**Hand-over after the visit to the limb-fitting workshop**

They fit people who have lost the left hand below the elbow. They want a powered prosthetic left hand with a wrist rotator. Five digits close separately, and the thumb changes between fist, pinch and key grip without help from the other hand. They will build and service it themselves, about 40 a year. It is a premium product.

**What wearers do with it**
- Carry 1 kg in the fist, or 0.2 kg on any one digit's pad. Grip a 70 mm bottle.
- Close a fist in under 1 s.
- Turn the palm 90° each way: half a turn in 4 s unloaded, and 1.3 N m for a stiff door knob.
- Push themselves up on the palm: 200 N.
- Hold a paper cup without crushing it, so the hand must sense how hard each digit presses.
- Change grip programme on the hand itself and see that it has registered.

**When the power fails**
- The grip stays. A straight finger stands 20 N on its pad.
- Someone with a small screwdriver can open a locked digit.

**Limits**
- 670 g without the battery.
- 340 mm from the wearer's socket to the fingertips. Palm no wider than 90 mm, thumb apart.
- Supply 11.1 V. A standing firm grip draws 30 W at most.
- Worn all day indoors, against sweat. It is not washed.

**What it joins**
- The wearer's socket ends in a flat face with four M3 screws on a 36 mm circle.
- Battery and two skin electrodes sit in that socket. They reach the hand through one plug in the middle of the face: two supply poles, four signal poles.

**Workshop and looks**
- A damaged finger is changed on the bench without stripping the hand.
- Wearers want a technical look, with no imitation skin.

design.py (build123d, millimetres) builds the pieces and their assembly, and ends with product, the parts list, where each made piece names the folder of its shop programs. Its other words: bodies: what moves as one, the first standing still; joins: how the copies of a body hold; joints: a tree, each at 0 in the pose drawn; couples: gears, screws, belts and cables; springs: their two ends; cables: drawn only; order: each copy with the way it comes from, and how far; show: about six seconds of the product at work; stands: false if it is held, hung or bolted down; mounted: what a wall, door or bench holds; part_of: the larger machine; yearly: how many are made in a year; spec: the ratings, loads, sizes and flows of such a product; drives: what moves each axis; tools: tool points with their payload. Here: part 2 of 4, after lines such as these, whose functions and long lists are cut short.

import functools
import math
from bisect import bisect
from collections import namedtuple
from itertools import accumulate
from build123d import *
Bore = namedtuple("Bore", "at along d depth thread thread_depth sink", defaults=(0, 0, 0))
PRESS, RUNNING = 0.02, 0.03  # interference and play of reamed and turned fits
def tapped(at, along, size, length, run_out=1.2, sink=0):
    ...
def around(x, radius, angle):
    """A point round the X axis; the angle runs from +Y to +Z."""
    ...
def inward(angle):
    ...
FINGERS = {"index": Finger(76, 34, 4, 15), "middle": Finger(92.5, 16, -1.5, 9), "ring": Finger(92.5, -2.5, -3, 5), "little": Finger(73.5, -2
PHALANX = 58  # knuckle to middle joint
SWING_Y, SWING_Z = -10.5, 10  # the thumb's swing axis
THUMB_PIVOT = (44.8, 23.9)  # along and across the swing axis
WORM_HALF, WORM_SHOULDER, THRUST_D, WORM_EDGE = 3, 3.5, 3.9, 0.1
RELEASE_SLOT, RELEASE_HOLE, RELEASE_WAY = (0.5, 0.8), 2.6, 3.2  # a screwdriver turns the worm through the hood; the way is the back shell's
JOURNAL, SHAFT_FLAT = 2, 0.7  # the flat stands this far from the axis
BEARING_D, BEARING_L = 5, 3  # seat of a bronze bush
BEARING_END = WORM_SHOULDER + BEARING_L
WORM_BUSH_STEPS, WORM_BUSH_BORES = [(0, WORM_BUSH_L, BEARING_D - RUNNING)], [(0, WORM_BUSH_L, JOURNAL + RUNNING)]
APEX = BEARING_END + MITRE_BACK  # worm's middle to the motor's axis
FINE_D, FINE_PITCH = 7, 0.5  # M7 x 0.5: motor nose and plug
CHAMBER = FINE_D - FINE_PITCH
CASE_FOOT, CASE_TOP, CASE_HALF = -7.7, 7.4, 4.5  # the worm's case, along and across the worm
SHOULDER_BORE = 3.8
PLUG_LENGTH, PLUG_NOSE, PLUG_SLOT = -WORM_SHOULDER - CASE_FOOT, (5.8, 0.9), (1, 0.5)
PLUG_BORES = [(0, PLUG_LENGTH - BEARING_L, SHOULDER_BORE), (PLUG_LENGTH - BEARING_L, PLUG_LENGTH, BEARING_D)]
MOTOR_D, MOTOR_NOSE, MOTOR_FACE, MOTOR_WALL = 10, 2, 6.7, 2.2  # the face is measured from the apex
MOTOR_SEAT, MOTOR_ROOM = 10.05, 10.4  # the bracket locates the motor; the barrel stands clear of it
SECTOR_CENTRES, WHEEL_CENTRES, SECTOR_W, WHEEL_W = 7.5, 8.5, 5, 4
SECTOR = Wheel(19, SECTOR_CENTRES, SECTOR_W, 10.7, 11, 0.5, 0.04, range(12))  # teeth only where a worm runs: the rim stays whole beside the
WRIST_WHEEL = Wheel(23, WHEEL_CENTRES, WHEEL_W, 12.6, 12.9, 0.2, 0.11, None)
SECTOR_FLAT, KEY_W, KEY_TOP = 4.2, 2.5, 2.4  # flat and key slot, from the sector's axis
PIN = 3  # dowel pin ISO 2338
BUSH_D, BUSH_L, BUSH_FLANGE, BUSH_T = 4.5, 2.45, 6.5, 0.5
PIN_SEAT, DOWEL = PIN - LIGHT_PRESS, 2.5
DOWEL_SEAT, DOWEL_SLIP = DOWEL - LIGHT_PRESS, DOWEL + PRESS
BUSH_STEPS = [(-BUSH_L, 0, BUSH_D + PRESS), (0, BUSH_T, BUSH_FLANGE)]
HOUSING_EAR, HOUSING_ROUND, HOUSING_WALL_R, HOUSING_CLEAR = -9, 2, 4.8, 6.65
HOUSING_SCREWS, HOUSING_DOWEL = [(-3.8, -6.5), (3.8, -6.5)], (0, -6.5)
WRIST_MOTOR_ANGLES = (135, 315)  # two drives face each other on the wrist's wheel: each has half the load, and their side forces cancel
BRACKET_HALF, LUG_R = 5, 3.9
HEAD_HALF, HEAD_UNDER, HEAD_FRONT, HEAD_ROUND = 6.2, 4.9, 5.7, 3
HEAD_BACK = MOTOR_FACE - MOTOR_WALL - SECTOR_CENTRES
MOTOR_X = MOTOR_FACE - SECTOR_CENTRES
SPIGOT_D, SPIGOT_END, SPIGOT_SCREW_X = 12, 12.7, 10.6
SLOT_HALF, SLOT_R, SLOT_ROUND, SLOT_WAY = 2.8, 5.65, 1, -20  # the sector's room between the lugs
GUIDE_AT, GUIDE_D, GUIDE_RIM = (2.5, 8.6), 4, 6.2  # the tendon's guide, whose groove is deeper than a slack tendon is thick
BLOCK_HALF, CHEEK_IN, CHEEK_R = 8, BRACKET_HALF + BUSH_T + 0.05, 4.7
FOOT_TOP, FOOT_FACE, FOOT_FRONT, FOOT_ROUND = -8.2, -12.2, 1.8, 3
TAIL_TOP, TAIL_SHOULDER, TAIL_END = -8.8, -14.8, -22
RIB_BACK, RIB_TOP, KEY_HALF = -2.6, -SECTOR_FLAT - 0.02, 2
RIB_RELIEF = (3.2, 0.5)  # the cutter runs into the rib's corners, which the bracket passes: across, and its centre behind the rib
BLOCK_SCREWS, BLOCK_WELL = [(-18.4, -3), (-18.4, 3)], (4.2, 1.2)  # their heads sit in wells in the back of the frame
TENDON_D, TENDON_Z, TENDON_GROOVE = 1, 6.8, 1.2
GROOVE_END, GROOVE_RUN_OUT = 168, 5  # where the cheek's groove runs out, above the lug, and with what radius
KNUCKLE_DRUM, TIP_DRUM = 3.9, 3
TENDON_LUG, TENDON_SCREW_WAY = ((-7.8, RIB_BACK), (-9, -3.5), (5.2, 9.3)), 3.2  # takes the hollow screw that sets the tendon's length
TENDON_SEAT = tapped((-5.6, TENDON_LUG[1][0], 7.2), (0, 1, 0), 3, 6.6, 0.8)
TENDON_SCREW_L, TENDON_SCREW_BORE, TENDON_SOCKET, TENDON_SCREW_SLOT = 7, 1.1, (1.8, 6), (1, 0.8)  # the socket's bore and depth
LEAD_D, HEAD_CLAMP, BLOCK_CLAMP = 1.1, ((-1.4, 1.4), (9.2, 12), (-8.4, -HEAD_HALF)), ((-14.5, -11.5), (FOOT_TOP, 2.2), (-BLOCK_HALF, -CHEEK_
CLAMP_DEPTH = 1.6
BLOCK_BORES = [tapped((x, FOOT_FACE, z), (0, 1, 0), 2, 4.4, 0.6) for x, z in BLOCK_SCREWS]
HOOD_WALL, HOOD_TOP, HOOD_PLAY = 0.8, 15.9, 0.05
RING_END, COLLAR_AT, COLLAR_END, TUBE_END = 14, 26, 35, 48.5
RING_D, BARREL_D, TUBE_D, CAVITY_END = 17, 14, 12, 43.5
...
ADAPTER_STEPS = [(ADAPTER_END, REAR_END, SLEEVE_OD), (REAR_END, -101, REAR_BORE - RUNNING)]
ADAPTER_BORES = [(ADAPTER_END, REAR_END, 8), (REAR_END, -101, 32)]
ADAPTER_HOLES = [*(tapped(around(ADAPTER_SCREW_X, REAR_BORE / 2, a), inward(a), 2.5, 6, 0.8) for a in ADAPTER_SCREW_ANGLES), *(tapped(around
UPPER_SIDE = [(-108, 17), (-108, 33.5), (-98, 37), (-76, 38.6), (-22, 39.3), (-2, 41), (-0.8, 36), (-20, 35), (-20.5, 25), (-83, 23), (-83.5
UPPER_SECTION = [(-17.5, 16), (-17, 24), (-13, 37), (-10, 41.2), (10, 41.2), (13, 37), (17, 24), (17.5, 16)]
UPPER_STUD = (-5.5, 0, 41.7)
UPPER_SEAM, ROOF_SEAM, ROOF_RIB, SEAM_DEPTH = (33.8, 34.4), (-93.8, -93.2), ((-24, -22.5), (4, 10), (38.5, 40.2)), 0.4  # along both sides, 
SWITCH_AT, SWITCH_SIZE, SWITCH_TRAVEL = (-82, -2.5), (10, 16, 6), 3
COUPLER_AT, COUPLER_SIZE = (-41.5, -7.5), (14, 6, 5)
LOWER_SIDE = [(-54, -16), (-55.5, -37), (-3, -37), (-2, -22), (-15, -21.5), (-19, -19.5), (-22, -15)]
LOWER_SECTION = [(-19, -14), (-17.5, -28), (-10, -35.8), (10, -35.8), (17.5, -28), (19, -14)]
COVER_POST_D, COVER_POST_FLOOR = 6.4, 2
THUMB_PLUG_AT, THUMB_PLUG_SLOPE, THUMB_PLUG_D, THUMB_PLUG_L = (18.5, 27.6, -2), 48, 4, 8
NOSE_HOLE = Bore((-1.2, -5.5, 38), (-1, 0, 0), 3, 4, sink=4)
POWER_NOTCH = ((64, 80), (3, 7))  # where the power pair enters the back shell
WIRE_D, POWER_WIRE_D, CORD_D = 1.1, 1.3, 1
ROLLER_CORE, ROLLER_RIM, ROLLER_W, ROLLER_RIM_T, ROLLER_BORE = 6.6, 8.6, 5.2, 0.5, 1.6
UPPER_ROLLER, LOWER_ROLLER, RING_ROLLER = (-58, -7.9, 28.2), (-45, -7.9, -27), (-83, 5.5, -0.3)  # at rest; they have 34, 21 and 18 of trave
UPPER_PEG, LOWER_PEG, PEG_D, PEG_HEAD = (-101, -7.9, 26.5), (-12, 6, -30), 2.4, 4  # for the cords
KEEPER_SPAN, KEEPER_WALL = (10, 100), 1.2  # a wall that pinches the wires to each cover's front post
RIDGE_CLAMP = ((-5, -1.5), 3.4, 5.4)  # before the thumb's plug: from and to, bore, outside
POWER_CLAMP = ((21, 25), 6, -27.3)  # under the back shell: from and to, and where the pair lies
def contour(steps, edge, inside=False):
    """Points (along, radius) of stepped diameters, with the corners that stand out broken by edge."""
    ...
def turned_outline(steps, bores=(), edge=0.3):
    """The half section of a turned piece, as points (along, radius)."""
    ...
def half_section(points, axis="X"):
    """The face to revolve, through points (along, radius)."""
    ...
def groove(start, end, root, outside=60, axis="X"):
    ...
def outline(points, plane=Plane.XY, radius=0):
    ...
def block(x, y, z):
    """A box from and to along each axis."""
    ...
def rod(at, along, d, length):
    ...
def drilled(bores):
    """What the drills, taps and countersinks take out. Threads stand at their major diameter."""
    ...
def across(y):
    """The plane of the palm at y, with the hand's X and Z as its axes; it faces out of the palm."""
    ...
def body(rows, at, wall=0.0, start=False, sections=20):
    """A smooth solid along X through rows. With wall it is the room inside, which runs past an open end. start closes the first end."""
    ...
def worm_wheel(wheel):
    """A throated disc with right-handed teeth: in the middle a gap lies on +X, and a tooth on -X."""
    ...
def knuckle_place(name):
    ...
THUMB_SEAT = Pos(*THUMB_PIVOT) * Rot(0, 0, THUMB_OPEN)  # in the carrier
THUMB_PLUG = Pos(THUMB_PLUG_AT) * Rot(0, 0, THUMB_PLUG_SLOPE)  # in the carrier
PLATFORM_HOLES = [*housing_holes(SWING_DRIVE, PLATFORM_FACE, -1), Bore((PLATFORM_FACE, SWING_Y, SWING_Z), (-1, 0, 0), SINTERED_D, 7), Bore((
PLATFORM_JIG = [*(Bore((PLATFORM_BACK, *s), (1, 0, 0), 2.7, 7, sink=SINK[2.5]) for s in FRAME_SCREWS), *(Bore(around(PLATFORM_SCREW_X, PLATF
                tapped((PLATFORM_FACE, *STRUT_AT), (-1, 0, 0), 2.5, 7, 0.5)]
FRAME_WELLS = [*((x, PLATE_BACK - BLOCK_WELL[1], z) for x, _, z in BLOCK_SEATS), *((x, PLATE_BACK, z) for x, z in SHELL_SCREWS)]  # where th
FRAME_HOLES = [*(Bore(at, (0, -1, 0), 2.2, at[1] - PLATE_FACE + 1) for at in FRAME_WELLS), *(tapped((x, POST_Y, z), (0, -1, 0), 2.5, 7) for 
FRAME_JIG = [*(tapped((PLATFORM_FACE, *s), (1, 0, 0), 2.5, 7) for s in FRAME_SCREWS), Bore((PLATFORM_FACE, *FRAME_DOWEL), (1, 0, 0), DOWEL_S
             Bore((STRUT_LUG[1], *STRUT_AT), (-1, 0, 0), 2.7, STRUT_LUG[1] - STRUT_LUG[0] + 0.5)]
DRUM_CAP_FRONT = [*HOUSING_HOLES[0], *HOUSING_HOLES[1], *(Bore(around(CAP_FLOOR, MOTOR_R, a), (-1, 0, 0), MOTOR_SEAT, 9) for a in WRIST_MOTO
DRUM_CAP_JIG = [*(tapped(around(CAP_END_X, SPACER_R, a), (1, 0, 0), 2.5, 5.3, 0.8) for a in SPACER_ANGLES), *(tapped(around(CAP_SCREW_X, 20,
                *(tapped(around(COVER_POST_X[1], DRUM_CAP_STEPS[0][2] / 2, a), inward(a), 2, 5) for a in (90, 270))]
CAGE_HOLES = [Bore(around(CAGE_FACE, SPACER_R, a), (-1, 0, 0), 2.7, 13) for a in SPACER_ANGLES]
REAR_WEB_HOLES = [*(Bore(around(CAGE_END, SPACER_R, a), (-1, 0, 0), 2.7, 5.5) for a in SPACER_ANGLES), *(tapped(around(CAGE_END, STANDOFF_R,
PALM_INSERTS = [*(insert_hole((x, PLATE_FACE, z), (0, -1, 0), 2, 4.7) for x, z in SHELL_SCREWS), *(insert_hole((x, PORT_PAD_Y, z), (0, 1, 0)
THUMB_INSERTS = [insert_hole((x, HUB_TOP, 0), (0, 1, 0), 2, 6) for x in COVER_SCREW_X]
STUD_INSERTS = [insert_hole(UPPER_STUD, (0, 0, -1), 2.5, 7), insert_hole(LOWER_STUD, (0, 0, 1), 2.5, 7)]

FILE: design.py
PLUG_OUTLINE = [(0, FINE_D / 2 - 0.3), (0.3, FINE_D / 2), (PLUG_LENGTH - PLUG_NOSE[1], FINE_D / 2), (PLUG_LENGTH, PLUG_NOSE[0] / 2), *contour(PLUG_BORES, 0.1, inside=True)[::-1]]


def make_worm_plug():
    """Carries the worm's lower bush and takes up its end play."""
    with BuildPart() as plug:
        revolve(half_section(PLUG_OUTLINE, "Z"), Axis.Z)
        Box(2 * FINE_D, PLUG_SLOT[0], 2 * PLUG_SLOT[1], mode=Mode.SUBTRACT)
    return plug.part


def make_ring(d, bore, height, edge=0):
    """A washer, a bush or a magnet"""
    with BuildPart() as ring:
        with BuildSketch():
            Circle(d / 2)
            Circle(bore / 2, mode=Mode.SUBTRACT)
        extrude(amount=height)
        if edge:
            chamfer(ring.edges().filter_by(GeomType.CIRCLE), edge)
    return ring.part


def make_worm_bush():
    """Journal and thrust face of a worm, in grease. The shoulder runs on 6.8 mm2: 9 MPa at a digit's rated torque, 21 at its peak, 29 at the swing's, 100 at rest under 3.4 N m."""
    with BuildPart() as bush:
        revolve(half_section(turned_outline(WORM_BUSH_STEPS, WORM_BUSH_BORES, WORM_EDGE), "Z"), Axis.Z)
    return bush.part


def make_sector():
    """Worm wheel cut to a sector, with a slot for the key that holds it."""
    with BuildPart() as sector:
        add(worm_wheel(SECTOR))
        revolve(half_section([(-SECTOR_W / 2, 0), *contour([(-SECTOR_W / 2, SECTOR_W / 2, PIN + RUNNING)], 0.2, inside=True), (SECTOR_W / 2, 0)], "Z"), Axis.Z, mode=Mode.SUBTRACT)
        add([block((-9, 9), (-9, -SECTOR_FLAT), (-9, 9)), block((-KEY_W / 2, KEY_W / 2), (-9, -KEY_TOP), (-9, 9))], mode=Mode.SUBTRACT)
    return sector.part


def make_wrist_wheel():
    """Its hub is bonded on the shaft and centres it; the stub's two flats carry the torque."""
    with BuildPart() as wheel:
        add(worm_wheel(WRIST_WHEEL))
        with BuildSketch():
            Circle(STUB_D / 2)
            Rectangle(STUB_FLATS + STUB_PLAY, 2 * STUB_D, mode=Mode.INTERSECT)
        extrude(amount=WHEEL_W, both=True, mode=Mode.SUBTRACT)
        revolve(half_section([(WHEEL_W / 2, WHEEL_HUB_D / 2), (WHEEL_HUB_END, WHEEL_HUB_D / 2), *WHEEL_HUB_INSIDE[::-1]], "Z"), Axis.Z)
    return wheel.part


def make_pivot_bush():
    with BuildPart() as bush:
        revolve(half_section(turned_outline(BUSH_STEPS, [(-BUSH_L, BUSH_T, PIN + RUNNING)], 0.15), "Z"), Axis.Z)
    return bush.part


def worm_bore(x):
    """Plug thread, worm chamber, bush seat and shoulder, along Y."""
    ends = [(CASE_FOOT - 1, FINE_D), (0.1 - WORM_SHOULDER, CHAMBER), (WORM_SHOULDER - 0.1, BEARING_D), (BEARING_END, SHOULDER_BORE), (CASE_TOP + 1, 0)]
    return [rod((x, y, 0), (0, 1, 0), d, end - y) for (y, d), (end, _) in zip(ends, ends[1:])]


def make_worm_housing():
    """Holds worm, mitres and motor where the motor lies along the wheel's axis."""
    with BuildPart() as housing:
        with BuildSketch(Plane.YZ.offset(-CASE_HALF)) as end:
            Polygon((CASE_FOOT, HOUSING_EAR), (CASE_TOP, HOUSING_EAR), (CASE_TOP, CASE_HALF), (CASE_FOOT, CASE_HALF), align=None)
            fillet(end.vertices().group_by(Axis.Y)[0], HOUSING_ROUND)
        extrude(amount=CASE_HALF + MOTOR_FACE)
        with BuildSketch(Plane.YZ.offset(MOTOR_FACE - MOTOR_WALL)):
            with Locations((APEX, 0)):
                Circle(HOUSING_WALL_R)
                Rectangle(APEX - CASE_TOP + 1, 2 * CASE_HALF, align=(Align.MAX, Align.CENTER))
        extrude(amount=MOTOR_WALL)
        add([*worm_bore(0), rod((MOTOR_FACE - MOTOR_WALL, APEX, 0), (1, 0, 0), FINE_D, MOTOR_WALL), rod((-9, 0, WHEEL_CENTRES), (1, 0, 0), 2 * HOUSING_CLEAR, 20)], mode=Mode.SUBTRACT)
        add([*(rod((-9, *s), (1, 0, 0), 2.2, 20) for s in HOUSING_SCREWS), rod((-9, *HOUSING_DOWEL), (1, 0, 0), DOWEL_SLIP, 20)], mode=Mode.SUBTRACT)
    return housing.part


# ================================================================ digits
def make_gear_bracket():
    """One bracket locates motor, mitres and worm; its two lugs turn on the knuckle's spindle."""
    back, front, top = -SECTOR_CENTRES - CASE_HALF, -SECTOR_CENTRES + CASE_HALF, APEX + HEAD_HALF
    with BuildPart() as bracket:
        with BuildSketch() as side:
            Polygon((back, CASE_FOOT), (front, CASE_FOOT), (front, 0), (LUG_R, 0), (LUG_R, CASE_TOP), (back, CASE_TOP), align=None)
            Circle(LUG_R)
            fillet(side.vertices().sort_by_distance((front, -LUG_R))[0], 1.5)
        extrude(amount=BRACKET_HALF, both=True)
        with BuildSketch(Plane.YZ.offset(HEAD_BACK)) as head:
            Polygon((HEAD_UNDER, -HEAD_HALF), (top, -HEAD_HALF), (top, HEAD_HALF), (HEAD_UNDER, HEAD_HALF), align=None)
            fillet(head.vertices().group_by(Axis.X)[-1], HEAD_ROUND)
        extrude(amount=HEAD_FRONT - HEAD_BACK)
        revolve(Pos(0, APEX) * half_section([(HEAD_FRONT, 0), *contour([(HEAD_FRONT - 1, SPIGOT_END, SPIGOT_D - RUNNING)], 0.3)[1:], (SPIGOT_END, 0)]), Axis((0, APEX, 0), (1, 0, 0)))
        add([rod((*GUIDE_AT, 0), (0, 0, 1), GUIDE_RIM, BLOCK_HALF), block(*HEAD_CLAMP)])
        add(block((-LEAD_D / 2, LEAD_D / 2), HEAD_CLAMP[1], (HEAD_CLAMP[2][0], HEAD_CLAMP[2][0] + CLAMP_DEPTH)), mode=Mode.SUBTRACT)
        revolve(Pos(*GUIDE_AT) * groove(TENDON_Z - TENDON_GROOVE / 2, TENDON_Z + TENDON_GROOVE / 2, GUIDE_D, GUIDE_RIM + 1, "Z"), Axis((*GUIDE_AT, 0), (0, 0, 1)), mode=Mode.SUBTRACT)
        add(sector_room(), mode=Mode.SUBTRACT)
        add([*worm_bore(-SECTOR_CENTRES), rod((0, 0, -9), (0, 0, 1), BUSH_D, 18)], mode=Mode.SUBTRACT)
        add([rod((MOTOR_X, APEX, 0), (1, 0, 0), MOTOR_SEAT, 20), rod((HEAD_BACK, APEX, 0), (1, 0, 0), FINE_D, MOTOR_WALL)], mode=Mode.SUBTRACT)
        add([Pos(0, APEX) * s for s in drilled(SPIGOT_HOLES)], mode=Mode.SUBTRACT)
    return bracket.part


SPIGOT_HOLES = [Bore(around(SPIGOT_SCREW_X - CONE_DRAW, SPIGOT_D / 2, a), inward(a), CONE_HOLE, 1.4) for a in RING_SCREW_ANGLES]


def sector_room():
    """A slot with a half-round floor, whose corners keep the radius of a slim end mill. The floor's lowest strip lies in the worm's chamber."""
    mouth, last = Plane.YZ.rotated((0, 0, SLOT_WAY)), math.acos(1.05 * SLOT_ROUND / SLOT_R)
    with BuildPart() as room:
        for k in range(7):
            with BuildSketch(mouth.offset(-SLOT_R * math.sin(last * k / 6))):
                RectangleRounded(2 * SLOT_R * math.cos(last * k / 6), 2 * SLOT_HALF, SLOT_ROUND)
        loft()
        with BuildSketch(mouth):
            RectangleRounded(2 * SLOT_R, 2 * SLOT_HALF, SLOT_ROUND)
        extrude(amount=2 * SLOT_R)
    return room.part


def sector_seat():
    """The rib between a knuckle's cheeks, and the key on it that holds the sector."""
    return [block((RIB_BACK, FOOT_FRONT), (FOOT_TOP - 1, RIB_TOP), (-CHEEK_IN - 1, CHEEK_IN + 1)), block((0.01 - KEY_W / 2, KEY_W / 2 - 0.01), (RIB_TOP - 1, -KEY_TOP - 0.1), (-KEY_HALF, KEY_HALF))]


def make_knuckle_block():
    """Its shoulder stands against the frame's edge. The tendon winds in the groove of the upper cheek, and ends in a hollow screw in the lug under it."""
    with BuildPart() as knuckle:
        with BuildSketch():
            Polygon((TAIL_END, FOOT_FACE), (FOOT_FRONT, FOOT_FACE), (FOOT_FRONT, 0), (-KNUCKLE_DRUM, 0), (-KNUCKLE_DRUM, FOOT_TOP), (TAIL_SHOULDER, FOOT_TOP), (TAIL_SHOULDER, TAIL_TOP), (TAIL_END, TAIL_TOP), align=None)
            Circle(CHEEK_R)
        extrude(amount=BLOCK_HALF, both=True)
        fillet(knuckle.edges().filter_by(Axis.X).group_by(Axis.Y)[0], FOOT_ROUND)
        add(block((TAIL_SHOULDER, 9), (FOOT_TOP, 9), (-CHEEK_IN, CHEEK_IN)), mode=Mode.SUBTRACT)
        add([*sector_seat(), block(*TENDON_LUG), block(*BLOCK_CLAMP)])
        relief, behind = RIB_RELIEF
        add([rod((RIB_BACK - behind, FOOT_TOP, z), (0, 1, 0), relief, -FOOT_TOP) for z in (relief / 2 - CHEEK_IN, TENDON_LUG[2][0] - relief / 2)], mode=Mode.SUBTRACT)
        with BuildSketch(Plane.XY.offset(TENDON_Z - TENDON_GROOVE / 2)):
            SlotArc(Edge.make_circle(KNUCKLE_DRUM + GROOVE_RUN_OUT, start_angle=0, end_angle=GROOVE_END), 2 * GROOVE_RUN_OUT)
        extrude(amount=TENDON_GROOVE, mode=Mode.SUBTRACT)
        lead_z = sum(BLOCK_CLAMP[2]) / 2
        add(block(BLOCK_CLAMP[0], (BLOCK_CLAMP[1][1] - CLAMP_DEPTH, 9), (lead_z - LEAD_D / 2, lead_z + LEAD_D / 2)), mode=Mode.SUBTRACT)
        add([rod((0, 0, -9), (0, 0, 1), PIN_SEAT, 18), rod(TENDON_SEAT.at, (0, -1, 0), TENDON_SCREW_WAY, 9), *drilled([*BLOCK_BORES, TENDON_SEAT])], mode=Mode.SUBTRACT)
    return knuckle.part


TENDON_SCREW_STEPS = [(-TENDON_SCREW_L, 0, TENDON_SEAT.thread)]
TENDON_MOUTH = 1.7  # the countersink where the cord leaves


def make_tendon_screw():
    """The tendon's end is fanned out in its socket and potted in epoxy, short of the slot, which stays free for a blade."""
    with BuildPart() as screw:
        revolve(half_section(turned_outline(TENDON_SCREW_STEPS, edge=0.25), "Z"), Axis.Z)
        add(drilled([Bore((0, 0, 0), (0, 0, -1), *TENDON_SOCKET), Bore((0, 0, -TENDON_SCREW_L), (0, 0, 1), TENDON_SCREW_BORE, TENDON_SCREW_L / 2, sink=TENDON_MOUTH)]), mode=Mode.SUBTRACT)
        Box(2 * TENDON_SEAT.thread, TENDON_SCREW_SLOT[0], 2 * TENDON_SCREW_SLOT[1], mode=Mode.SUBTRACT)
    return screw.part


def make_gear_hood():
    """Keeps the grease on the mitres and fingers off them."""
    back = -SECTOR_CENTRES - CASE_HALF
    with BuildPart() as hood:
        for wall, mode in ((0, Mode.ADD), (HOOD_WALL, Mode.SUBTRACT)):
            with BuildSketch() as side:
                Polygon((back + wall, CASE_TOP), (HEAD_BACK - 1.6, CASE_TOP), (HEAD_BACK, CASE_TOP + 1.6), (HEAD_BACK, HOOD_TOP - wall), (back + wall, HOOD_TOP - wall), align=None)
                fillet(side.vertices().group_by(Axis.Y)[-1].sort_by(Axis.X)[0], 6 - wall)
            extrude(amount=BRACKET_HALF - wall, both=True, mode=mode)
        add(rod((-SECTOR_CENTRES, APEX, 0), (0, 1, 0), RELEASE_HOLE, HOOD_TOP), mode=Mode.SUBTRACT)
    return hood.part


def make_thumb_hood():
    """A frosted saddle on the thumb's bracket. It carries the ball of the thumb on to the root ring, and slips under the cover as the thumb opens."""
    with BuildPart() as hood:
        for wall, mode in ((HOOD_PLAY + HOOD_WALL, Mode.ADD), (HOOD_PLAY, Mode.SUBTRACT)):
            with BuildSketch(Plane.YZ.offset(HEAD_BACK)) as head:
                with Locations((HEAD_UNDER + 0.5, 0)):
                    Rectangle(APEX + HEAD_HALF + wall - HEAD_UNDER - 0.5, 2 * (HEAD_HALF + wall), align=(Align.MIN, Align.CENTER))
                fillet(head.vertices().group_by(Axis.X)[-1], HEAD_ROUND + wall)
            extrude(amount=HEAD_FRONT - HEAD_BACK - 0.1, mode=mode)
        extrude(slot(GUIDE_AT, (GUIDE_AT[0], 0), GUIDE_RIM + 0.4, Plane.XY), BLOCK_HALF, mode=Mode.SUBTRACT)
        add(block((-9, HEAD_CLAMP[0][1] + 0.2), (0, HEAD_CLAMP[1][1] + 0.2), (-9, 0)), mode=Mode.SUBTRACT)
    return hood.part


def slot(a, b, width, plane):
    with BuildSketch(plane) as sketch:
        SlotCenterPoint(((a[0] + b[0]) / 2, (a[1] + b[1]) / 2), b, width)
    return sketch.sketch

def make_finger_barrel():
    """Slides over the motor onto the bracket's spigot, and ends in the middle joint's two leaves."""
    with BuildPart() as barrel:
        revolve(half_section(turned_outline(BARREL_STEPS, BARREL_BORES, 0.4)), Axis.X)
        for line in (LINE_GROOVE, TUBE_LINE):
            revolve(groove(*line), Axis.X, mode=Mode.SUBTRACT)
        extrude(outline([(TUBE_END, 9), (TUBE_END, 0), (TUBE_END - TUBE_BEVEL, -TUBE_D / 2), (TUBE_END - TUBE_BEVEL, -9), (70, -9), (70, 9)]), 9, both=True, mode=Mode.SUBTRACT)
        with BuildSketch():
            with Locations((PHALANX, 0)):
                Circle(TONGUE_R)
                Rectangle(PHALANX - TUBE_END + TUBE_BEVEL, 2 * TONGUE_R, align=(Align.MAX, Align.CENTER))
                Circle(SLEEVE_D / 2, mode=Mode.SUBTRACT)
        extrude(amount=TONGUE_HALF, both=True)
        add([block((PHALANX - SLIT_END, 70), (-9, BRIDGE_Y), (-SLIT_HALF, SLIT_HALF)), block((PHALANX - BRIDGE_END, 70), (-9, 9), (-SLIT_HALF, SLIT_HALF))], mode=Mode.SUBTRACT)
        for turn in (0, 90):  # the lead's way along the back, the tendon's on the thumb side
            add([Rot(turn, 0, 0) * block(x, (floor, 9), (-WAY_W / 2, WAY_W / 2)) for x, floor in (((0, RING_END), WAY_IN_RING), ((RING_END, COLLAR_AT + 1), WAY_IN_BARREL))], mode=Mode.SUBTRACT)
        extrude(slot((LEAD_EXIT[0] + LEAD_EXIT[2] / 2, 0), (LEAD_EXIT[1] - LEAD_EXIT[2] / 2, 0), LEAD_EXIT[2], across(9)), 6, mode=Mode.SUBTRACT)
        add(block((TENDON_FLAT[0], 70), (-9, 9), (TENDON_FLAT[1], 9)), mode=Mode.SUBTRACT)
        for z in (-SCALLOP_Z, SCALLOP_Z):
            extrude(slot((SCALLOP_X[0], z), (SCALLOP_X[1], z), SCALLOP_W, across(SCALLOP_FLOOR)), 6, mode=Mode.SUBTRACT)
        add([block(RING_FLAT[0], (-9, RING_FLAT[1]), (-9, 9)), *drilled(BARREL_HOLES)], mode=Mode.SUBTRACT)
    return barrel.part


def make_collar():
    """Slides on over lead and tendon, which lie in its two notches, and holds them to the barrel."""
    with BuildPart() as collar:
        revolve(half_section(turned_outline(COLLAR_STEPS, COLLAR_BORES, 0.4)), Axis.X)
        revolve(groove(*COLLAR_GROOVE), Axis.X, mode=Mode.SUBTRACT)
        for notch in ((1, 0), (0, 1)):
            extrude(slot((0, 0), tuple((COLLAR_NOTCH - 1) * v for v in notch), 2, Plane.YZ.offset(COLLAR_AT)), COLLAR_END - COLLAR_AT, mode=Mode.SUBTRACT)
    return collar.part


def make_tendon_guard():
    """A frosted saddle over the tendon and the motor's lead."""
    start, end, seat = COLLAR_END + 0.1, TUBE_END - 0.3, TUBE_D / 2 + 0.05
    with BuildPart() as guard:
        revolve(Rot(GUARD_SPAN[0], 0, 0) * half_section([(start, seat), (end, seat), (end, GUARD_R - 0.6), (end - 0.8, GUARD_R), (start, GUARD_R)]), Axis.X, GUARD_SPAN[1] - GUARD_SPAN[0])
        revolve(Rot(GUARD_SPAN[0] + GUARD_RAIL, 0, 0) * groove(start - 1, end + 1, 2, 2 * GUARD_ROOM), Axis.X, GUARD_SPAN[1] - GUARD_SPAN[0] - 2 * GUARD_RAIL, mode=Mode.SUBTRACT)
    return guard.part


def make_joint_sleeve():
    """The middle joint's bearing, and the mandrel of its spring."""
    with BuildPart() as sleeve:
        revolve(half_section(turned_outline(SLEEVE_STEPS, [(-TONGUE_HALF, TONGUE_HALF, PIN + RUNNING)], 0.15), "Z"), Axis.Z)
    return sleeve.part


def make_tip_link():
    """A fork with the tendon's drum and post on one cheek; its stem carries force sensor and cap."""
    with BuildPart() as link:
        with BuildSketch():
            Circle(LINK_R)
            Rectangle(LINK_BODY, 2 * LINK_R, align=(Align.MIN, Align.CENTER))
        extrude(amount=LINK_HALF, both=True)
        add([block((0, LINK_END), (-STEM_HALF, STEM_HALF), (-STEM_HALF, STEM_HALF)), rod((0, 0, 0), (0, 0, 1), 2 * TIP_DRUM, DRUM_TOP), rod((*EYE_POST, 0), (0, 0, 1), EYE_POST_D, DRUM_TOP)])
        add([block((-9, FORK_THROUGH), (-9, 9), (-FORK_HALF, FORK_HALF)), block((0, FORK_END), (-9, BRIDGE_Y), (-FORK_HALF, FORK_HALF)), block((0, LINK_BODY), (-9, -STEM_HALF), (-LEAD_WAY / 2, LEAD_WAY / 2))], mode=Mode.SUBTRACT)
        add([rod((0, 0, -9), (0, 0, 1), PIN_SEAT, 18), *drilled(LINK_BORES)], mode=Mode.SUBTRACT)
    return link.part


def finger_cap_form():
    """The cap's outside, with its dished end and the hole for the washer."""
    r, root, hole = CAP_D / 2, (CAP_ROOT, math.sqrt(CAP_D**2 / 4 - CAP_ROOT**2)), CAP_WASHER[0][2] / 2 + CAP_FLOAT
    with BuildPart() as form:
        with BuildSketch() as half:
            with BuildLine():
                RadiusArc(root, (0, r), r)
                Polyline((0, r), (CAP_END, CAP_TIP_D / 2), (CAP_END, DISH_D / 2), (DISH_FLOOR, DISH_FLOOR_D / 2), (DISH_FLOOR, hole), (DISH_FLOOR - DISH_T, hole), (DISH_FLOOR - DISH_T, 0), (CAP_ROOT, 0), root)
            make_face()
            fillet(half.vertices().group_by(Axis.X)[-1].sort_by(Axis.Y)[-1], 1.3)
        revolve(axis=Axis.X)
    return form.part


def puck(sensor_x, end):
    """The boss inside a cap that presses on the force sensor."""
    return block((sensor_x - PUCK_L / 2, end), (-STEM_HALF - 2 * CAP_FLOAT, PUCK_SQUEEZE - STEM_HALF - SENSOR_T), (-PUCK_W / 2, PUCK_W / 2))


def sensor_lead_room(sensor_x):
    return block((0, sensor_x - SENSOR_L / 2 - 1), (-STEM_HALF - SENSOR_PLUG_T - CAP_FLOAT, 0), (-SENSOR_PLUG_W / 2 - CAP_FLOAT, SENSOR_PLUG_W / 2 + CAP_FLOAT))


def make_finger_cap():
    """Frosted silicone, for grip. Its root hugs the link; the rest floats round the stem and the washer, so that a touch on pad or tip goes through the puck into the sensor."""
    room, top = STEM_HALF + CAP_FLOAT, DRUM_TOP + 0.2
    with BuildPart() as cap:
        add(finger_cap_form())
        add([block((-9, LINK_BODY + 0.1), (-LINK_R, LINK_R), (-LINK_HALF, LINK_HALF)), block((-9, DRUM_NOTCH_END), (-9, LINK_R + 0.2), (LINK_HALF, top)), block((-9, DRUM_NOTCH_END), (-9, 0), (0, top)), block((-9, CAP_NOTCH_END), (-9, 0), (-TONGUE_HALF - 0.3, TONGUE_HALF + 0.3))], mode=Mode.SUBTRACT)
        add([block((0, DISH_FLOOR - DISH_T), (-room, room), (-room, room)), sensor_lead_room(SENSOR_X)], mode=Mode.SUBTRACT)
        add(puck(SENSOR_X, DISH_FLOOR - DISH_T))
    return cap.part


def make_thumb_barrel():
    """Ends in the core that carries the thumb's sensor and cap."""
    with BuildPart() as barrel:
        revolve(half_section(turned_outline(THUMB_STEPS, THUMB_BORES, 0.4)), Axis.X)
        revolve(groove(*THUMB_GROOVE), Axis.X, mode=Mode.SUBTRACT)
        extrude(slot(*((x, THUMB_FLUTE[1]) for x in THUMB_FLUTE[0]), SCALLOP_W, Plane.XY.offset(THUMB_FLUTE[2])), 6, mode=Mode.SUBTRACT)
        add([block((THUMB_NECK_END, 70), (-9, -STEM_HALF), (-9, 9)), block((THUMB_NAIL[0], 70), (THUMB_NAIL[1], 9), (-9, 9)), *drilled(THUMB_HOLES)], mode=Mode.SUBTRACT)
    return barrel.part


ALONG_DIGIT = Plane((0, 0, 0), x_dir=(1, 0, 0), z_dir=(0, 1, 0))  # rows run across the digit, then toward its back


def thumb_cap_form():
    """The cap's outside, with its raised nail and the tab at its root."""
    flesh = body(THUMB_CAP_ROWS, ALONG_DIGIT, sections=28)
    with BuildPart() as form:
        add(Pos(0, NAIL_PROUD, 0) * flesh)
        extrude(outline(NAIL_SIDE, radius=1.5), 12, both=True, mode=Mode.INTERSECT)
        add(flesh)
        extrude(outline(ROOT_TAB, radius=0.6), ROOT_TAB_HALF, both=True)
    return form.part


def thumb_cap_room():
    """Close on the neck, clear of the core, with the puck and the way for the sensor's lead."""
    start, end = THUMB_CAP_ROWS[0][0] - 10, THUMB_CORE_END + CAP_FLOAT
    with BuildPart() as room:
        add(rod((start, 0, 0), (1, 0, 0), THUMB_CORE_D + 2 * CAP_FLOAT, end - start))
        add([block((0, 70), (-9, -STEM_HALF - CAP_FLOAT), (-9, 9)), block((THUMB_NAIL[0] + CAP_FLOAT, 70), (THUMB_NAIL[1] + CAP_FLOAT, 9), (-9, 9)), puck(THUMB_SENSOR_X, 70)], mode=Mode.SUBTRACT)
        add([rod((start, 0, 0), (1, 0, 0), THUMB_BARREL_D + 0.5, THUMB_BARREL_END - start), rod((start, 0, 0), (1, 0, 0), THUMB_NECK_D + 0.1, THUMB_NECK_END + 0.2 - start), sensor_lead_room(THUMB_SENSOR_X)])
    return room.part


def make_thumb_cap():
    """Frosted silicone, with a full pad and an upturned tip."""
    with BuildPart() as cap:
        add(thumb_cap_form())
        add(thumb_cap_room(), mode=Mode.SUBTRACT)
    return cap.part


def make_thumb_carrier():
    """Swings on two pins. A tongue at one end takes the swing sector; the cheeks at the other carry the thumb."""
    with BuildPart() as carrier:
        with BuildSketch():
            Polygon(*CARRIER_SIDE, align=None)
            with Locations(THUMB_PIVOT):
                Circle(CHEEK_R)
        extrude(amount=BLOCK_HALF, both=True)
        add(THUMB_SEAT * block((CARRIER_POCKET, 9), (-12, 9), (-CHEEK_IN, CHEEK_IN)), mode=Mode.SUBTRACT)
        add([THUMB_SEAT * s for s in sector_seat()])
        add([block((HUB_FROM, HUB_END), (-HUB_HALF, HUB_TOP), (-HUB_HALF, HUB_HALF)), block((HUB_FROM - 2 * KEY_HALF, HUB_FROM), (KEY_TOP + 0.1, HUB_TOP), (0.01 - KEY_W / 2, KEY_W / 2 - 0.01))])
        add([block((CARRIER_END, 70), (0, 50), (-9, 9)), rod((*THUMB_PIVOT, -9), (0, 0, 1), PIN_SEAT, 18), *drilled(CARRIER_BORES)], mode=Mode.SUBTRACT)
    return carrier.part


def make_thumb_cover():
    """The ball of the thumb. It turns with the carrier, and is open where it lies inside the palm."""
    behind = [around(0, 60, a)[1:] for a in (BULGE_OPEN[0], sum(BULGE_OPEN) / 2, BULGE_OPEN[1])]
    with BuildPart() as cover:
        add(body(BULGE_ROWS, ALONG_DIGIT))
        add(body(BULGE_ROWS, ALONG_DIGIT, WALL - 0.2, start=True), mode=Mode.SUBTRACT)
        with BuildSketch() as side:
            Polygon(*BULGE_EDGE, align=None)
            for corner, radius in BULGE_ROUNDS.items():
                fillet(side.vertices().sort_by_distance(BULGE_EDGE[corner])[0], radius)
        extrude(amount=20, both=True, mode=Mode.INTERSECT)
        extrude(outline([(0, 0), *behind], Plane.YZ), 70, mode=Mode.SUBTRACT)
        add([block((0, 13), (-HUB_HALF - 9, HUB_TOP + 0.4), (-HUB_HALF - 0.5, HUB_HALF + 0.5)), block((BULGE_CORNER, 70), (0, 40), (-30, 0))], mode=Mode.SUBTRACT)
        for x in COVER_SCREW_X:
            add(rod((x, HUB_TOP, 0), (0, 1, 0), 5.6, 40) & body(BULGE_ROWS, ALONG_DIGIT, WALL / 2, start=True))
        (start, end), bore, outside = RIDGE_CLAMP
        add(THUMB_PLUG * rod((start, 0, 0), (1, 0, 0), outside, end - start))
        add([THUMB_PLUG * rod((start - 2, 0, 0), (1, 0, 0), bore, 2 - start), THUMB_PLUG * block((start, end), (0, outside), (-WIRE_D / 2, WIRE_D / 2))], mode=Mode.SUBTRACT)
        add([*drilled(THUMB_INSERTS), THUMB_PLUG * rod((-0.1, 0, 0), (1, 0, 0), THUMB_PLUG_D + 0.1, THUMB_PLUG_L + 0.2)], mode=Mode.SUBTRACT)
    return cover.part


# ================================================================ chassis and palm
def make_platform():
    """Plugs into the wrist flange; carries the frame, the swing drive and the carrier's first bush."""
    with BuildPart() as platform:
        revolve(half_section(turned_outline(PLATFORM_STEPS, edge=0.5)), Axis.X)
        add(drilled(PLATFORM_HOLES + PLATFORM_JIG), mode=Mode.SUBTRACT)
    return platform.part


def make_palm_frame():
    """A deep spine runs from the foot to a thick beam, which has a seat for each knuckle block. One lug takes the carrier's second bush, one the strut."""
    with BuildSketch(across(PLATE_FACE)) as plate:
        Polygon(*FRAME_OUTLINE, align=None)
        for corner, radius in ((3, SEAT_ROUND), (8, SEAT_ROUND), (10, FRAME_ROUND)):
            fillet(plate.vertices().sort_by_distance(FRAME_OUTLINE[corner])[0], radius)
        for name, finger in FINGERS.items():
            low, high = FRAME_SEATS[name]
            with Locations(Location((finger.x, finger.z), finger.splay)), Locations((TAIL_SHOULDER, low)):
                RectangleRounded(FRAME_END, high - low, SEAT_ROUND, align=Align.MIN, mode=Mode.SUBTRACT)
    with BuildSketch(across(PLATE_BACK)) as ribs:
        Polygon(*RIB_OUTLINE, align=None)
        fillet(ribs.vertices().sort_by_distance(RIB_OUTLINE[4])[0], FRAME_ROUND)
    with BuildPart() as frame:
        extrude(ribs.sketch, PLATE_BACK - RIB_Y)
        add([block((PLATFORM_FACE, FRAME_END), (PLATE_FACE, PLATE_BACK), (-50, 50)), block((BEAM_X, FRAME_END), (PLATE_BACK, BEAM_Y), (SPINE_Z[0], 50))])
        extrude(plate.sketch, PLATE_FACE - RIB_Y, mode=Mode.INTERSECT)
        add([block((PLATFORM_FACE, FRAME_FOOT_END), (PLATE_BACK, STRUT_TOP), (FRAME_FOOT_Z, SPINE_Z[1])), block((PLATFORM_FACE, SPINE_STEP), (PLATE_BACK, POST_Y), CREST_Z), block((PLATFORM_FACE, KEEL_END), (KEEL_Y, PLATE_FACE), SPINE_Z)])
        add([rod((x, PLATE_BACK, z), (0, 1, 0), POST_BOSS - 0.2, POST_Y - PLATE_BACK) for x, z in POSTS])
        add(block(FAR_LUG_X, (KEEL_Y, SWING_Y + FAR_LUG_HALF), (SWING_Z - FAR_LUG_HALF, SWING_Z + FAR_LUG_HALF)))
        add([block(STRUT_LUG, (PLATE_BACK, STRUT_TOP), (STRUT_AT[1] - STRUT_LUG_HALF, STRUT_AT[1] + STRUT_LUG_HALF)), block((STRUT_LUG[0], POSTS[2][0] + POST_BOSS / 2 - 0.1), (PLATE_BACK, POST_Y), (STRUT_AT[1], POSTS[2][1]))])
        add([*(rod(at, (0, 1, 0), BLOCK_WELL[0], RIB_Y - at[1]) for at in FRAME_WELLS), *drilled(FRAME_HOLES + FRAME_JIG)], mode=Mode.SUBTRACT)
    return frame.part


STRUT_STEPS, STRUT_BORE = [(-STRUT_THREAD, 0, 2.5), (0, STRUT_L, STRUT_D)], tapped((0, 0, STRUT_L), (0, 0, -1), 2.5, 7.5)


def make_palm_strut():
    with BuildPart() as strut:
        revolve(half_section(turned_outline(STRUT_STEPS, edge=0.2), "Z"), Axis.Z)
        revolve(groove(*STUD_RELIEF, axis="Z"), Axis.Z, mode=Mode.SUBTRACT)
        add(drilled([STRUT_BORE]), mode=Mode.SUBTRACT)
    return strut.part


@functools.cache
def palm_body(wall=0.0):
    return body(PALM_ROWS, Plane.XZ, wall)


@functools.cache
def palm_skin():
    """Both shells as one, with the seam round their cuff."""
    return palm_body() - palm_body(WALL) - (block(CUFF_SEAM[:2], (-40, 40), (-40, 40)) - palm_body(CUFF_SEAM[2]))


def beyond_edge(edge):
    return outline([*edge, (120, edge[-1][1]), (120, edge[0][1])], across(40))


def spindle(start, end, radius):
    """A swelling that tapers to both ends."""
    way = Vector(end) - Vector(start)
    with BuildPart() as swelling:
        with BuildSketch(Plane.XZ):
            with BuildLine():
                ThreePointArc((radius - 1, 0), (radius, way.length / 2), (radius - 1, way.length))
                Polyline((radius - 1, way.length), (0, way.length), (0, 0), (radius - 1, 0))
            make_face()
        revolve(axis=Axis.Z)
    return Plane(start, z_dir=way) * swelling.part


def make_palm_shell():
    with BuildPart() as shell:
        add(palm_skin())
        add(block((-9, 120), (PARTING_Y - 0.05, 40), (-60, 60)), mode=Mode.SUBTRACT)
        with BuildSketch(across(PORT_SEAT_Y)):  # the pad under port and knuckle cover
            with Locations(PORT_AT):
                Circle(PORT_PAD_D / 2)
            Polygon((71, -9), (90, -9), (90, 23), (71, 23), align=None)
        extrude(amount=PORT_SEAT_Y - PORT_PAD_Y)
        add([rod((x, PORT_SEAT_Y - 1, z), (0, 1, 0), 5.4, DOME_Y - PORT_SEAT_Y + 1) for x, z in PORT_SCREWS])
        add([rod((x, PLATE_FACE, z), (0, -1, 0), 5.2, 20) & palm_body(WALL / 2) for x, z in SHELL_SCREWS])
        add([rod(PORT_BAR[0], (1, 0, 0), *PORT_BAR[1:]), spindle(*PALM_RIDGE) - palm_body(WALL / 2)])
        extrude(beyond_edge(PALM_EDGE), 80, mode=Mode.SUBTRACT)
        extrude(outline(THUMB_OPENING, across(0), 2.5), 40, mode=Mode.SUBTRACT)
        add([rod((PORT_AT[0], -30, PORT_AT[1]), (0, 1, 0), PORT_THREAD + 0.3, 20), *drilled(PALM_INSERTS)], mode=Mode.SUBTRACT)
    return shell.part


BACK_POST_FLOOR = DRIVER_Y + BOARD_T + 2


def make_back_shell():
    """Its three bosses clamp the driver board on its posts. Through its slots a screwdriver reaches the worms of fingers that are locked nearly straight."""
    with BuildPart() as shell:
        add(palm_skin())
        add(block((-9, 120), (-40, PARTING_Y + 0.05), (-60, 60)), mode=Mode.SUBTRACT)
        extrude(beyond_edge(BACK_EDGE), 80, mode=Mode.SUBTRACT)
        add(block(*POWER_NOTCH, (-40, -20)), mode=Mode.SUBTRACT)
        extrude(outline(THUMB_NOTCH, Plane.XY.offset(SWING_Z), 3), 50, mode=Mode.SUBTRACT)
        for name in FINGERS:
            extrude(knuckle_place(name) * slot((-SECTOR_CENTRES, 0), (25, 0), RELEASE_WAY, across(30)), 30 - HOOD_TOP, mode=Mode.SUBTRACT)
        add([rod((x, DRIVER_Y + BOARD_T, z), (0, 1, 0), 6.6, 20) & palm_body(WALL / 2) for x, z in POSTS])
        x, y, z = POWER_CLAMP
        add([rod(LOWER_STUD, (0, 0, 1), 6, 6.5), block(x, (y - 2.4, y + 2.4), (z - 1.2, z + 5)) - palm_body(WALL / 2)])
        add(block(x, (y - POWER_WIRE_D, y + POWER_WIRE_D), (z - 2, z + POWER_WIRE_D / 2)), mode=Mode.SUBTRACT)
        add([*(rod((x, 0, z), (0, 1, 0), 2.8, 30) for x, z in POSTS), *(rod((x, BACK_POST_FLOOR, z), (0, 1, 0), 4.9, 30) for x, z in POSTS), *drilled(STUD_INSERTS[1:])], mode=Mode.SUBTRACT)
    return shell.part

def make_knuckle_cover():
    """Two frosted domes over the middle and ring knuckles. They stop short of the root rings, which swing there."""
    top = PORT_PAD_Y - KNUCKLE_PLATE_T
    with BuildPart() as cover:
        extrude(outline([(70.5, -11.5), (DOME_X + 2, -11.5), (DOME_X + 2, 25.9), (70.5, 25.9)], across(DOME_Y), 2.5), DOME_Y - top)
        for wall, mode in ((0, Mode.ADD), (WALL, Mode.SUBTRACT)):
            for z in DOME_Z:
                with BuildSketch(Plane.XY.offset(z)):
                    with Locations((DOME_X, DOME_Y)):
                        Ellipse(DOME_R - wall, DOME_H - wall)
                        Rectangle(20, 20, align=(Align.MIN, Align.MAX), mode=Mode.INTERSECT)
                revolve(axis=Axis((DOME_X, 0, z), (0, 1, 0)), mode=mode)
        add([block((60, PALM_EDGE[2][0] + 0.2), (PORT_PAD_Y, 0), (-30, 40)), block((DOME_X - 1, 99), (-30, 0), (sum(DOME_Z) / 2 - 0.5, sum(DOME_Z) / 2 + 0.5))], mode=Mode.SUBTRACT)
        add(rod((PORT_AT[0], -30, PORT_AT[1]), (0, 1, 0), PORT_D + 0.6, 20), mode=Mode.SUBTRACT)
        add([*(rod((x, -30, z), (0, 1, 0), 2.3, 20) for x, z in PORT_SCREWS), *(rod((x, top, z), (0, -1, 0), 4.4, 9) for x, z in PORT_SCREWS)], mode=Mode.SUBTRACT)
    return cover.part


PORT_OUTER = [(-4.8, PORT_THREAD / 2 - 0.5), (-4.3, PORT_THREAD / 2), (-1.2, PORT_THREAD / 2), (-1.2, 5.4), (0, 5.4), (0, PORT_D / 2), (PORT_PROUD - 1.8, PORT_D / 2), (PORT_PROUD, PORT_D / 2 - 1.5)]
PORT_INNER = [(PORT_PROUD, 7.6), (PORT_PROUD - 0.6, 7), (PORT_PROUD - 0.6, LENS_D / 2 + 0.05), (PORT_PROUD - PORT_WELL, LENS_D / 2 + 0.05), (PORT_PROUD - PORT_WELL, GROMMET[0] / 2), (PORT_OUTER[0][0], GROMMET[0] / 2)]


def make_port_bezel():
    with BuildPart() as bezel:
        revolve(half_section(PORT_OUTER + PORT_INNER, "Z"), Axis.Z)
    return bezel.part


def make_port_lens():
    with BuildPart() as lens:
        Cylinder(LENS_D / 2, LENS_T, align=(Align.CENTER, Align.CENTER, Align.MIN))
    return lens.part


STUD_STEPS = [(-STUD_THREAD, 0, 2.5), (0, STUD_L, STUD_D)]


def make_stud():
    """The outside wires are dressed round it."""
    with BuildPart() as stud:
        revolve(half_section(turned_outline(STUD_STEPS), "Z"), Axis.Z)
        revolve(groove(*STUD_RELIEF, axis="Z"), Axis.Z, mode=Mode.SUBTRACT)
    return stud.part


def make_driver_board():
    """Five motor bridges with current shunts, and their processor. Its Y is the hand's -Z."""
    with BuildPart() as board:
        extrude(outline([(x, -z) for x, z in DRIVER_OUTLINE], radius=1), BOARD_T)
        add([rod((x, -z, 0), (0, 0, 1), 2.7, BOARD_T) for x, z in POSTS], mode=Mode.SUBTRACT)
    return board.part


# ================================================================ wrist and forearm
def make_wrist_flange():
    """The rotator's output: a cup for the hand's platform on a hollow shaft."""
    with BuildPart() as flange:
        revolve(half_section(turned_outline(FLANGE_STEPS, FLANGE_BORES)), Axis.X)
        for ring in (FLANGE_GROOVE, NUT_RELIEF):
            revolve(groove(*ring), Axis.X, mode=Mode.SUBTRACT)
        add([Rot(turn, 0, 0) * block((STUB_END, WHEEL_SEAT), (STUB_FLATS / 2, 9), (-9, 9)) for turn in (0, 180)], mode=Mode.SUBTRACT)
        add(drilled(FLANGE_HOLES + STOP_PINS), mode=Mode.SUBTRACT)
    return flange.part


def slotted_ring(d, bore, length):
    """A threaded ring with a slot across its back for the spanner."""
    with BuildPart() as ring:
        revolve(half_section(turned_outline([(0, length, d)], [(0, length, bore)], RING_EDGE), "Z"), Axis.Z)
        Box(2 * d, SPANNER_SLOT[0], 2 * SPANNER_SLOT[1], mode=Mode.SUBTRACT)
    return ring.part


def make_bearing_nut():
    return slotted_ring(NUT_D, BEARING_BORE, NUT_L)


def make_bearing_clamp():
    return slotted_ring(CLAMP_RING_D, DRUM_SHOULDER, CLAMP_RING_L)


def make_wrist_drum():
    with BuildPart() as drum:
        revolve(half_section(turned_outline(DRUM_STEPS, DRUM_BORES)), Axis.X)
        revolve(groove(*DRUM_GROOVE), Axis.X, mode=Mode.SUBTRACT)
        revolve(groove(*RING_RELIEF[:2], BEARING_OD, RING_RELIEF[2]), Axis.X, mode=Mode.SUBTRACT)
        add(drilled(DRUM_HOLES), mode=Mode.SUBTRACT)
    return drum.part


def make_drum_cap():
    """Closes the drum and carries the wrist's two worm housings."""
    with BuildPart() as cap:
        revolve(half_section(turned_outline(DRUM_CAP_STEPS, DRUM_CAP_BORES)), Axis.X)
        for start, end in CAP_GAPS:
            revolve(Rot(start, 0, 0) * groove(CAP_FLOOR, 0, 20), Axis.X, end - start, mode=Mode.SUBTRACT)
        add(drilled(DRUM_CAP_FRONT + DRUM_CAP_JIG), mode=Mode.SUBTRACT)
    return cap.part


SPACER_STEPS, SPACER_BORES = [(0, SPACER_L, SPACER_D)], [(0, SPACER_L, 2.7)]


def make_spacer():
    with BuildPart() as spacer:
        revolve(half_section(turned_outline(SPACER_STEPS, SPACER_BORES, 0.15), "Z"), Axis.Z)
    return spacer.part


def make_motor_cage():
    """The dark, vented band round the wrist motors."""
    with BuildPart() as cage:
        revolve(half_section(turned_outline(CAGE_STEPS, CAGE_BORES)), Axis.X)
        add([*(rod(around(CAGE_END, MOTOR_R, a), (1, 0, 0), MOTOR_WAY, CAGE_FACE - CAGE_END) for a in WRIST_MOTOR_ANGLES), *drilled(CAGE_HOLES + CAGE_VENTS)], mode=Mode.SUBTRACT)
    return cage.part


def make_rear_frame():
    """The rear ring, and behind it the tube that houses the controller."""
    with BuildPart() as frame:
        revolve(half_section(turned_outline(REAR_STEPS, REAR_BORES)), Axis.X)
        revolve(groove(*REAR_GROOVE), Axis.X, mode=Mode.SUBTRACT)
        add([*(rod(around(REAR_WEB, MOTOR_R, a), (1, 0, 0), MOTOR_WAY, CAGE_END - REAR_WEB) for a in WRIST_MOTOR_ANGLES), *drilled(REAR_WEB_HOLES + REAR_HOLES)], mode=Mode.SUBTRACT)
    return frame.part


def make_socket_adapter():
    """Bolts to the wearer's socket; the supply socket is screwed into its middle."""
    with BuildPart() as adapter:
        revolve(half_section(turned_outline(ADAPTER_STEPS, ADAPTER_BORES)), Axis.X)
        add(drilled(ADAPTER_HOLES), mode=Mode.SUBTRACT)
    return adapter.part


def make_controller_board():
    """Fuse, step-down converter, processor, electrode inputs, and the bridges of wrist and thumb."""
    with BuildPart() as board:
        Cylinder(CONTROLLER_D / 2, BOARD_T, align=(Align.CENTER, Align.CENTER, Align.MIN))
        add([rod((*around(0, STANDOFF_R, a)[1:], 0), (0, 0, 1), 2.7, BOARD_T) for a in STANDOFF_ANGLES], mode=Mode.SUBTRACT)
        for a in NOTCH_ANGLES:
            extrude(slot(around(0, NOTCH_FLOOR + NOTCH_W / 2, a)[1:], around(0, CONTROLLER_D, a)[1:], NOTCH_W, Plane.XY), BOARD_T, mode=Mode.SUBTRACT)
    return board.part


def make_forearm_shell():
    """Shut in between rear ring and adapter; its notches sit round the heads of the adapter's screws."""
    with BuildPart() as shell:
        revolve(groove(REAR_END + 0.1, REAR_RING_END - 0.1, REAR_TUBE_D + 0.4, SLEEVE_OD), Axis.X)
        for angle in ADAPTER_SCREW_ANGLES:
            extrude(Rot(angle, 0, 0) * slot((ADAPTER_END, 0), (ADAPTER_SCREW_X, 0), 5.4, across(SLEEVE_OD / 2 + 1)), 5, mode=Mode.SUBTRACT)
    return shell.part


def cover_posts(way, top):
    """Posts whose hollow feet sit on the drum and its cap, the holes through them and the wells for their screws."""
    feet = [(x, 0, way * d / 2) for x, d in zip(COVER_POST_X, (DRUM_D, DRUM_CAP_STEPS[0][2]))]
    posts = [rod((x, y, way * top), (0, 0, -way), COVER_POST_D, top) - rod((x - COVER_POST_D, 0, 0), (1, 0, 0), 2 * abs(z), 2 * COVER_POST_D) for x, y, z in feet]
    wells = [rod((x, y, z + way * COVER_POST_FLOOR), (0, 0, way), 4.3, 30) for x, y, z in feet]
    return posts, wells + [rod((x, y, z - way), (0, 0, way), 2.3, 30) for x, y, z in feet]


def wire_holds(roller, peg, wire_d, roof):
    """A cover's keeper, which reaches from its roof past the wires, and the head of the peg for its cord."""
    way, inside = math.copysign(1, roof), COVER_POST_D / 2 + wire_d
    heights = sorted((roller[2] - way * ROLLER_W / 2, roof))
    keeper = Solid.revolve(Rot(0, 0, KEEPER_SPAN[0]) * groove(*heights, 2 * inside, 2 * (inside + KEEPER_WALL), "Z"), KEEPER_SPAN[1] - KEEPER_SPAN[0], Axis.Z)
    return [Pos(COVER_POST_X[0], 0, 0) * keeper, rod(peg, (0, 0, way), PEG_HEAD, 1)]


ROLLER_STEPS = [(-ROLLER_W / 2 - ROLLER_RIM_T, -ROLLER_W / 2, ROLLER_RIM), (-ROLLER_W / 2, ROLLER_W / 2, ROLLER_CORE), (ROLLER_W / 2, ROLLER_W / 2 + ROLLER_RIM_T, ROLLER_RIM)]


def make_retractor_roller():
    """Hangs in a bight of wires, on a loop of its elastic cord."""
    with BuildPart() as roller:
        revolve(half_section(turned_outline(ROLLER_STEPS, [(ROLLER_STEPS[0][0], ROLLER_STEPS[-1][1], ROLLER_BORE)], 0.15), "Z"), Axis.Z)
    return roller.part


def narrowed(points, wall):
    """A cover's section, less its wall."""
    return [(y - math.copysign(wall * (1 if abs(y) > 12 else 0.5), y), z - math.copysign(wall * (1 if abs(y) < 12 else 0.5), z) if 0 < k < len(points) - 1 else z - math.copysign(1, z)) for k, (y, z) in enumerate(points)]


def make_upper_cover():
    """A duct for the thumb's wires, with windows for the switch and the wire coupler."""
    (rear, eaves), *roof, (nose, ridge) = UPPER_SIDE[1:6]
    posts, wells = cover_posts(1, 38.2)
    with BuildPart() as room:
        extrude(outline(narrowed(UPPER_SECTION, WALL), Plane.YZ), -120)
        extrude(outline([(rear + WALL, 0), (rear + WALL, eaves - 1), *((x, z - WALL) for x, z in roof), (nose - WALL, ridge - WALL), (nose - WALL, 0)], across(30)), 60, mode=Mode.INTERSECT)
    with BuildPart() as cover:
        extrude(outline(UPPER_SECTION, Plane.YZ), -120)
        extrude(outline(UPPER_SIDE, across(30)), 60, mode=Mode.INTERSECT)
        add(block(ROOF_SEAM, (-20, 20), (UPPER_SEAM[1], 50)) - Pos(0, 0, -SEAM_DEPTH) * cover.part, mode=Mode.SUBTRACT)
        add(block((rear, 0), (-20, 20), UPPER_SEAM) - extrude(outline(narrowed(UPPER_SECTION, SEAM_DEPTH), Plane.YZ), -120, mode=Mode.PRIVATE), mode=Mode.SUBTRACT)
        add(room.part, mode=Mode.SUBTRACT)
        add([*posts, *wire_holds(UPPER_ROLLER, UPPER_PEG, WIRE_D, 38.8), rod(UPPER_PEG, (0, 0, 1), PEG_D, 8.5), block(*ROOF_RIB), rod(UPPER_STUD, (0, 0, -1), 6, 6.5)])
        add(rod((-120, 0, 0), (1, 0, 0), SLEEVE_OD + 0.2, 120 + CAGE_END), mode=Mode.SUBTRACT)
        for (x, y), (length, width, _) in ((SWITCH_AT, SWITCH_SIZE), (COUPLER_AT, COUPLER_SIZE)):
            add(block((x - length / 2 - 0.1, x + length / 2 + 0.1), (y - width / 2 - 0.1, y + width / 2 + 0.1), (30, 50)), mode=Mode.SUBTRACT)
        add([block((-75, -50), (-11.4, -10.2), (30, 50)), *wells, *drilled([STUD_INSERTS[0], NOSE_HOLE])], mode=Mode.SUBTRACT)
    return cover.part


def make_lower_cover():
    """A trough for the hand's power pair."""
    posts, wells = cover_posts(-1, 35)
    with BuildPart() as cover:
        for points, radius, mode in ((LOWER_SECTION, 7, Mode.ADD), (narrowed(LOWER_SECTION, WALL), 7 - WALL, Mode.SUBTRACT)):
            with BuildSketch(Plane.YZ) as trough:
                Polygon(*points, align=None)
                fillet(trough.vertices().filter_by_position(Axis.Y, -99, -20), radius)
            extrude(amount=-60, mode=mode)
        extrude(outline(LOWER_SIDE, across(30), 1), 60, mode=Mode.INTERSECT)
        add([*posts, *wire_holds(LOWER_ROLLER, LOWER_PEG, POWER_WIRE_D, -35.4), rod(LOWER_PEG, (0, 0, -1), PEG_D, 5.4)])
        add(wells, mode=Mode.SUBTRACT)
    return cover.part


# ================================================================ bought parts
def make_screw(d, length, head):
    """ISO 4762 "cap", ISO 7045 "pan", ISO 10642 "sunk" or ISO 4026 "set"."""
    tip = [(-length, 0), (-length, 0.38 * d), (0.12 * d - length, d / 2)]
    cap, pan = {2: 1.9, 2.5: 2.25}.get(d), 0.8 * d if d == 2 else 2.1
    rest, top = {"cap": ([(0, d / 2), (0, cap), (0.9 * d, cap), (d, (cap or 0) - 0.1 * d)], d), "pan": ([(0, d / 2), (0, d), (0.45 * pan, d), (pan, 0.6 * d)], pan),
                 "sunk": ([(d / 2 - 1.12 * d, d / 2), (0, 1.12 * d)], 0), "set": ([(0, d / 2)], 0)}[head]
    with BuildPart() as screw:
        revolve(half_section(tip + rest + [(top, 0)], "Z"), Axis.Z)
        with BuildSketch(Plane.XY.offset(top)):
            if head == "pan":
                Rectangle(1.1 * d, 0.22 * d)
                Rectangle(0.22 * d, 1.1 * d)
            else:
                RegularPolygon({"cap": 0.39, "sunk": 0.32, "set": 0.24}[head] * d, 6, major_radius=False)
        extrude(amount=-min(0.45 * d, 0.39 * length), mode=Mode.SUBTRACT)
    return screw.part


def make_cone_screw():
    """ISO 4027."""
    with BuildPart() as screw:
        revolve(half_section([(-RING_SCREW_L, 0), (-RING_SCREW_L, RING_SCREW_TIP / 2), (1 - RING_SCREW_TIP / 2 - RING_SCREW_L, 1), (0, 1), (0, 0)], "Z"), Axis.Z)
        with BuildSketch():
            RegularPolygon(0.45, 6, major_radius=False)
        extrude(amount=-0.8, mode=Mode.SUBTRACT)
    return screw.part


def make_cap_washer():
    with BuildPart() as washer:
        revolve(half_section(turned_outline(CAP_WASHER, [(0, CAP_WASHER[1][1], 2.2)], 0.05), "Z"), Axis.Z)
    return washer.part


def make_dowel(d, length):
    with BuildPart() as dowel:
        revolve(half_section(turned_outline([(0, length, d)], edge=d / 10), "Z"), Axis.Z)
    return dowel.part


def make_insert(d, length):
    with BuildPart() as insert:
        revolve(groove(-length, 0, d, d + 1, "Z"), Axis.Z)
    return insert.part


def make_o_ring(bore, cord):
    with BuildPart() as ring:
        Torus((bore + cord) / 2, cord / 2)
    return ring.part


def d_shaft(start, end, flat_from, play=0.0):
    return rod((0, 0, start), (0, 0, 1), JOURNAL + 2 * play, end - start) - block((SHAFT_FLAT + play, 2), (-2, 2), (flat_from, end + 1))
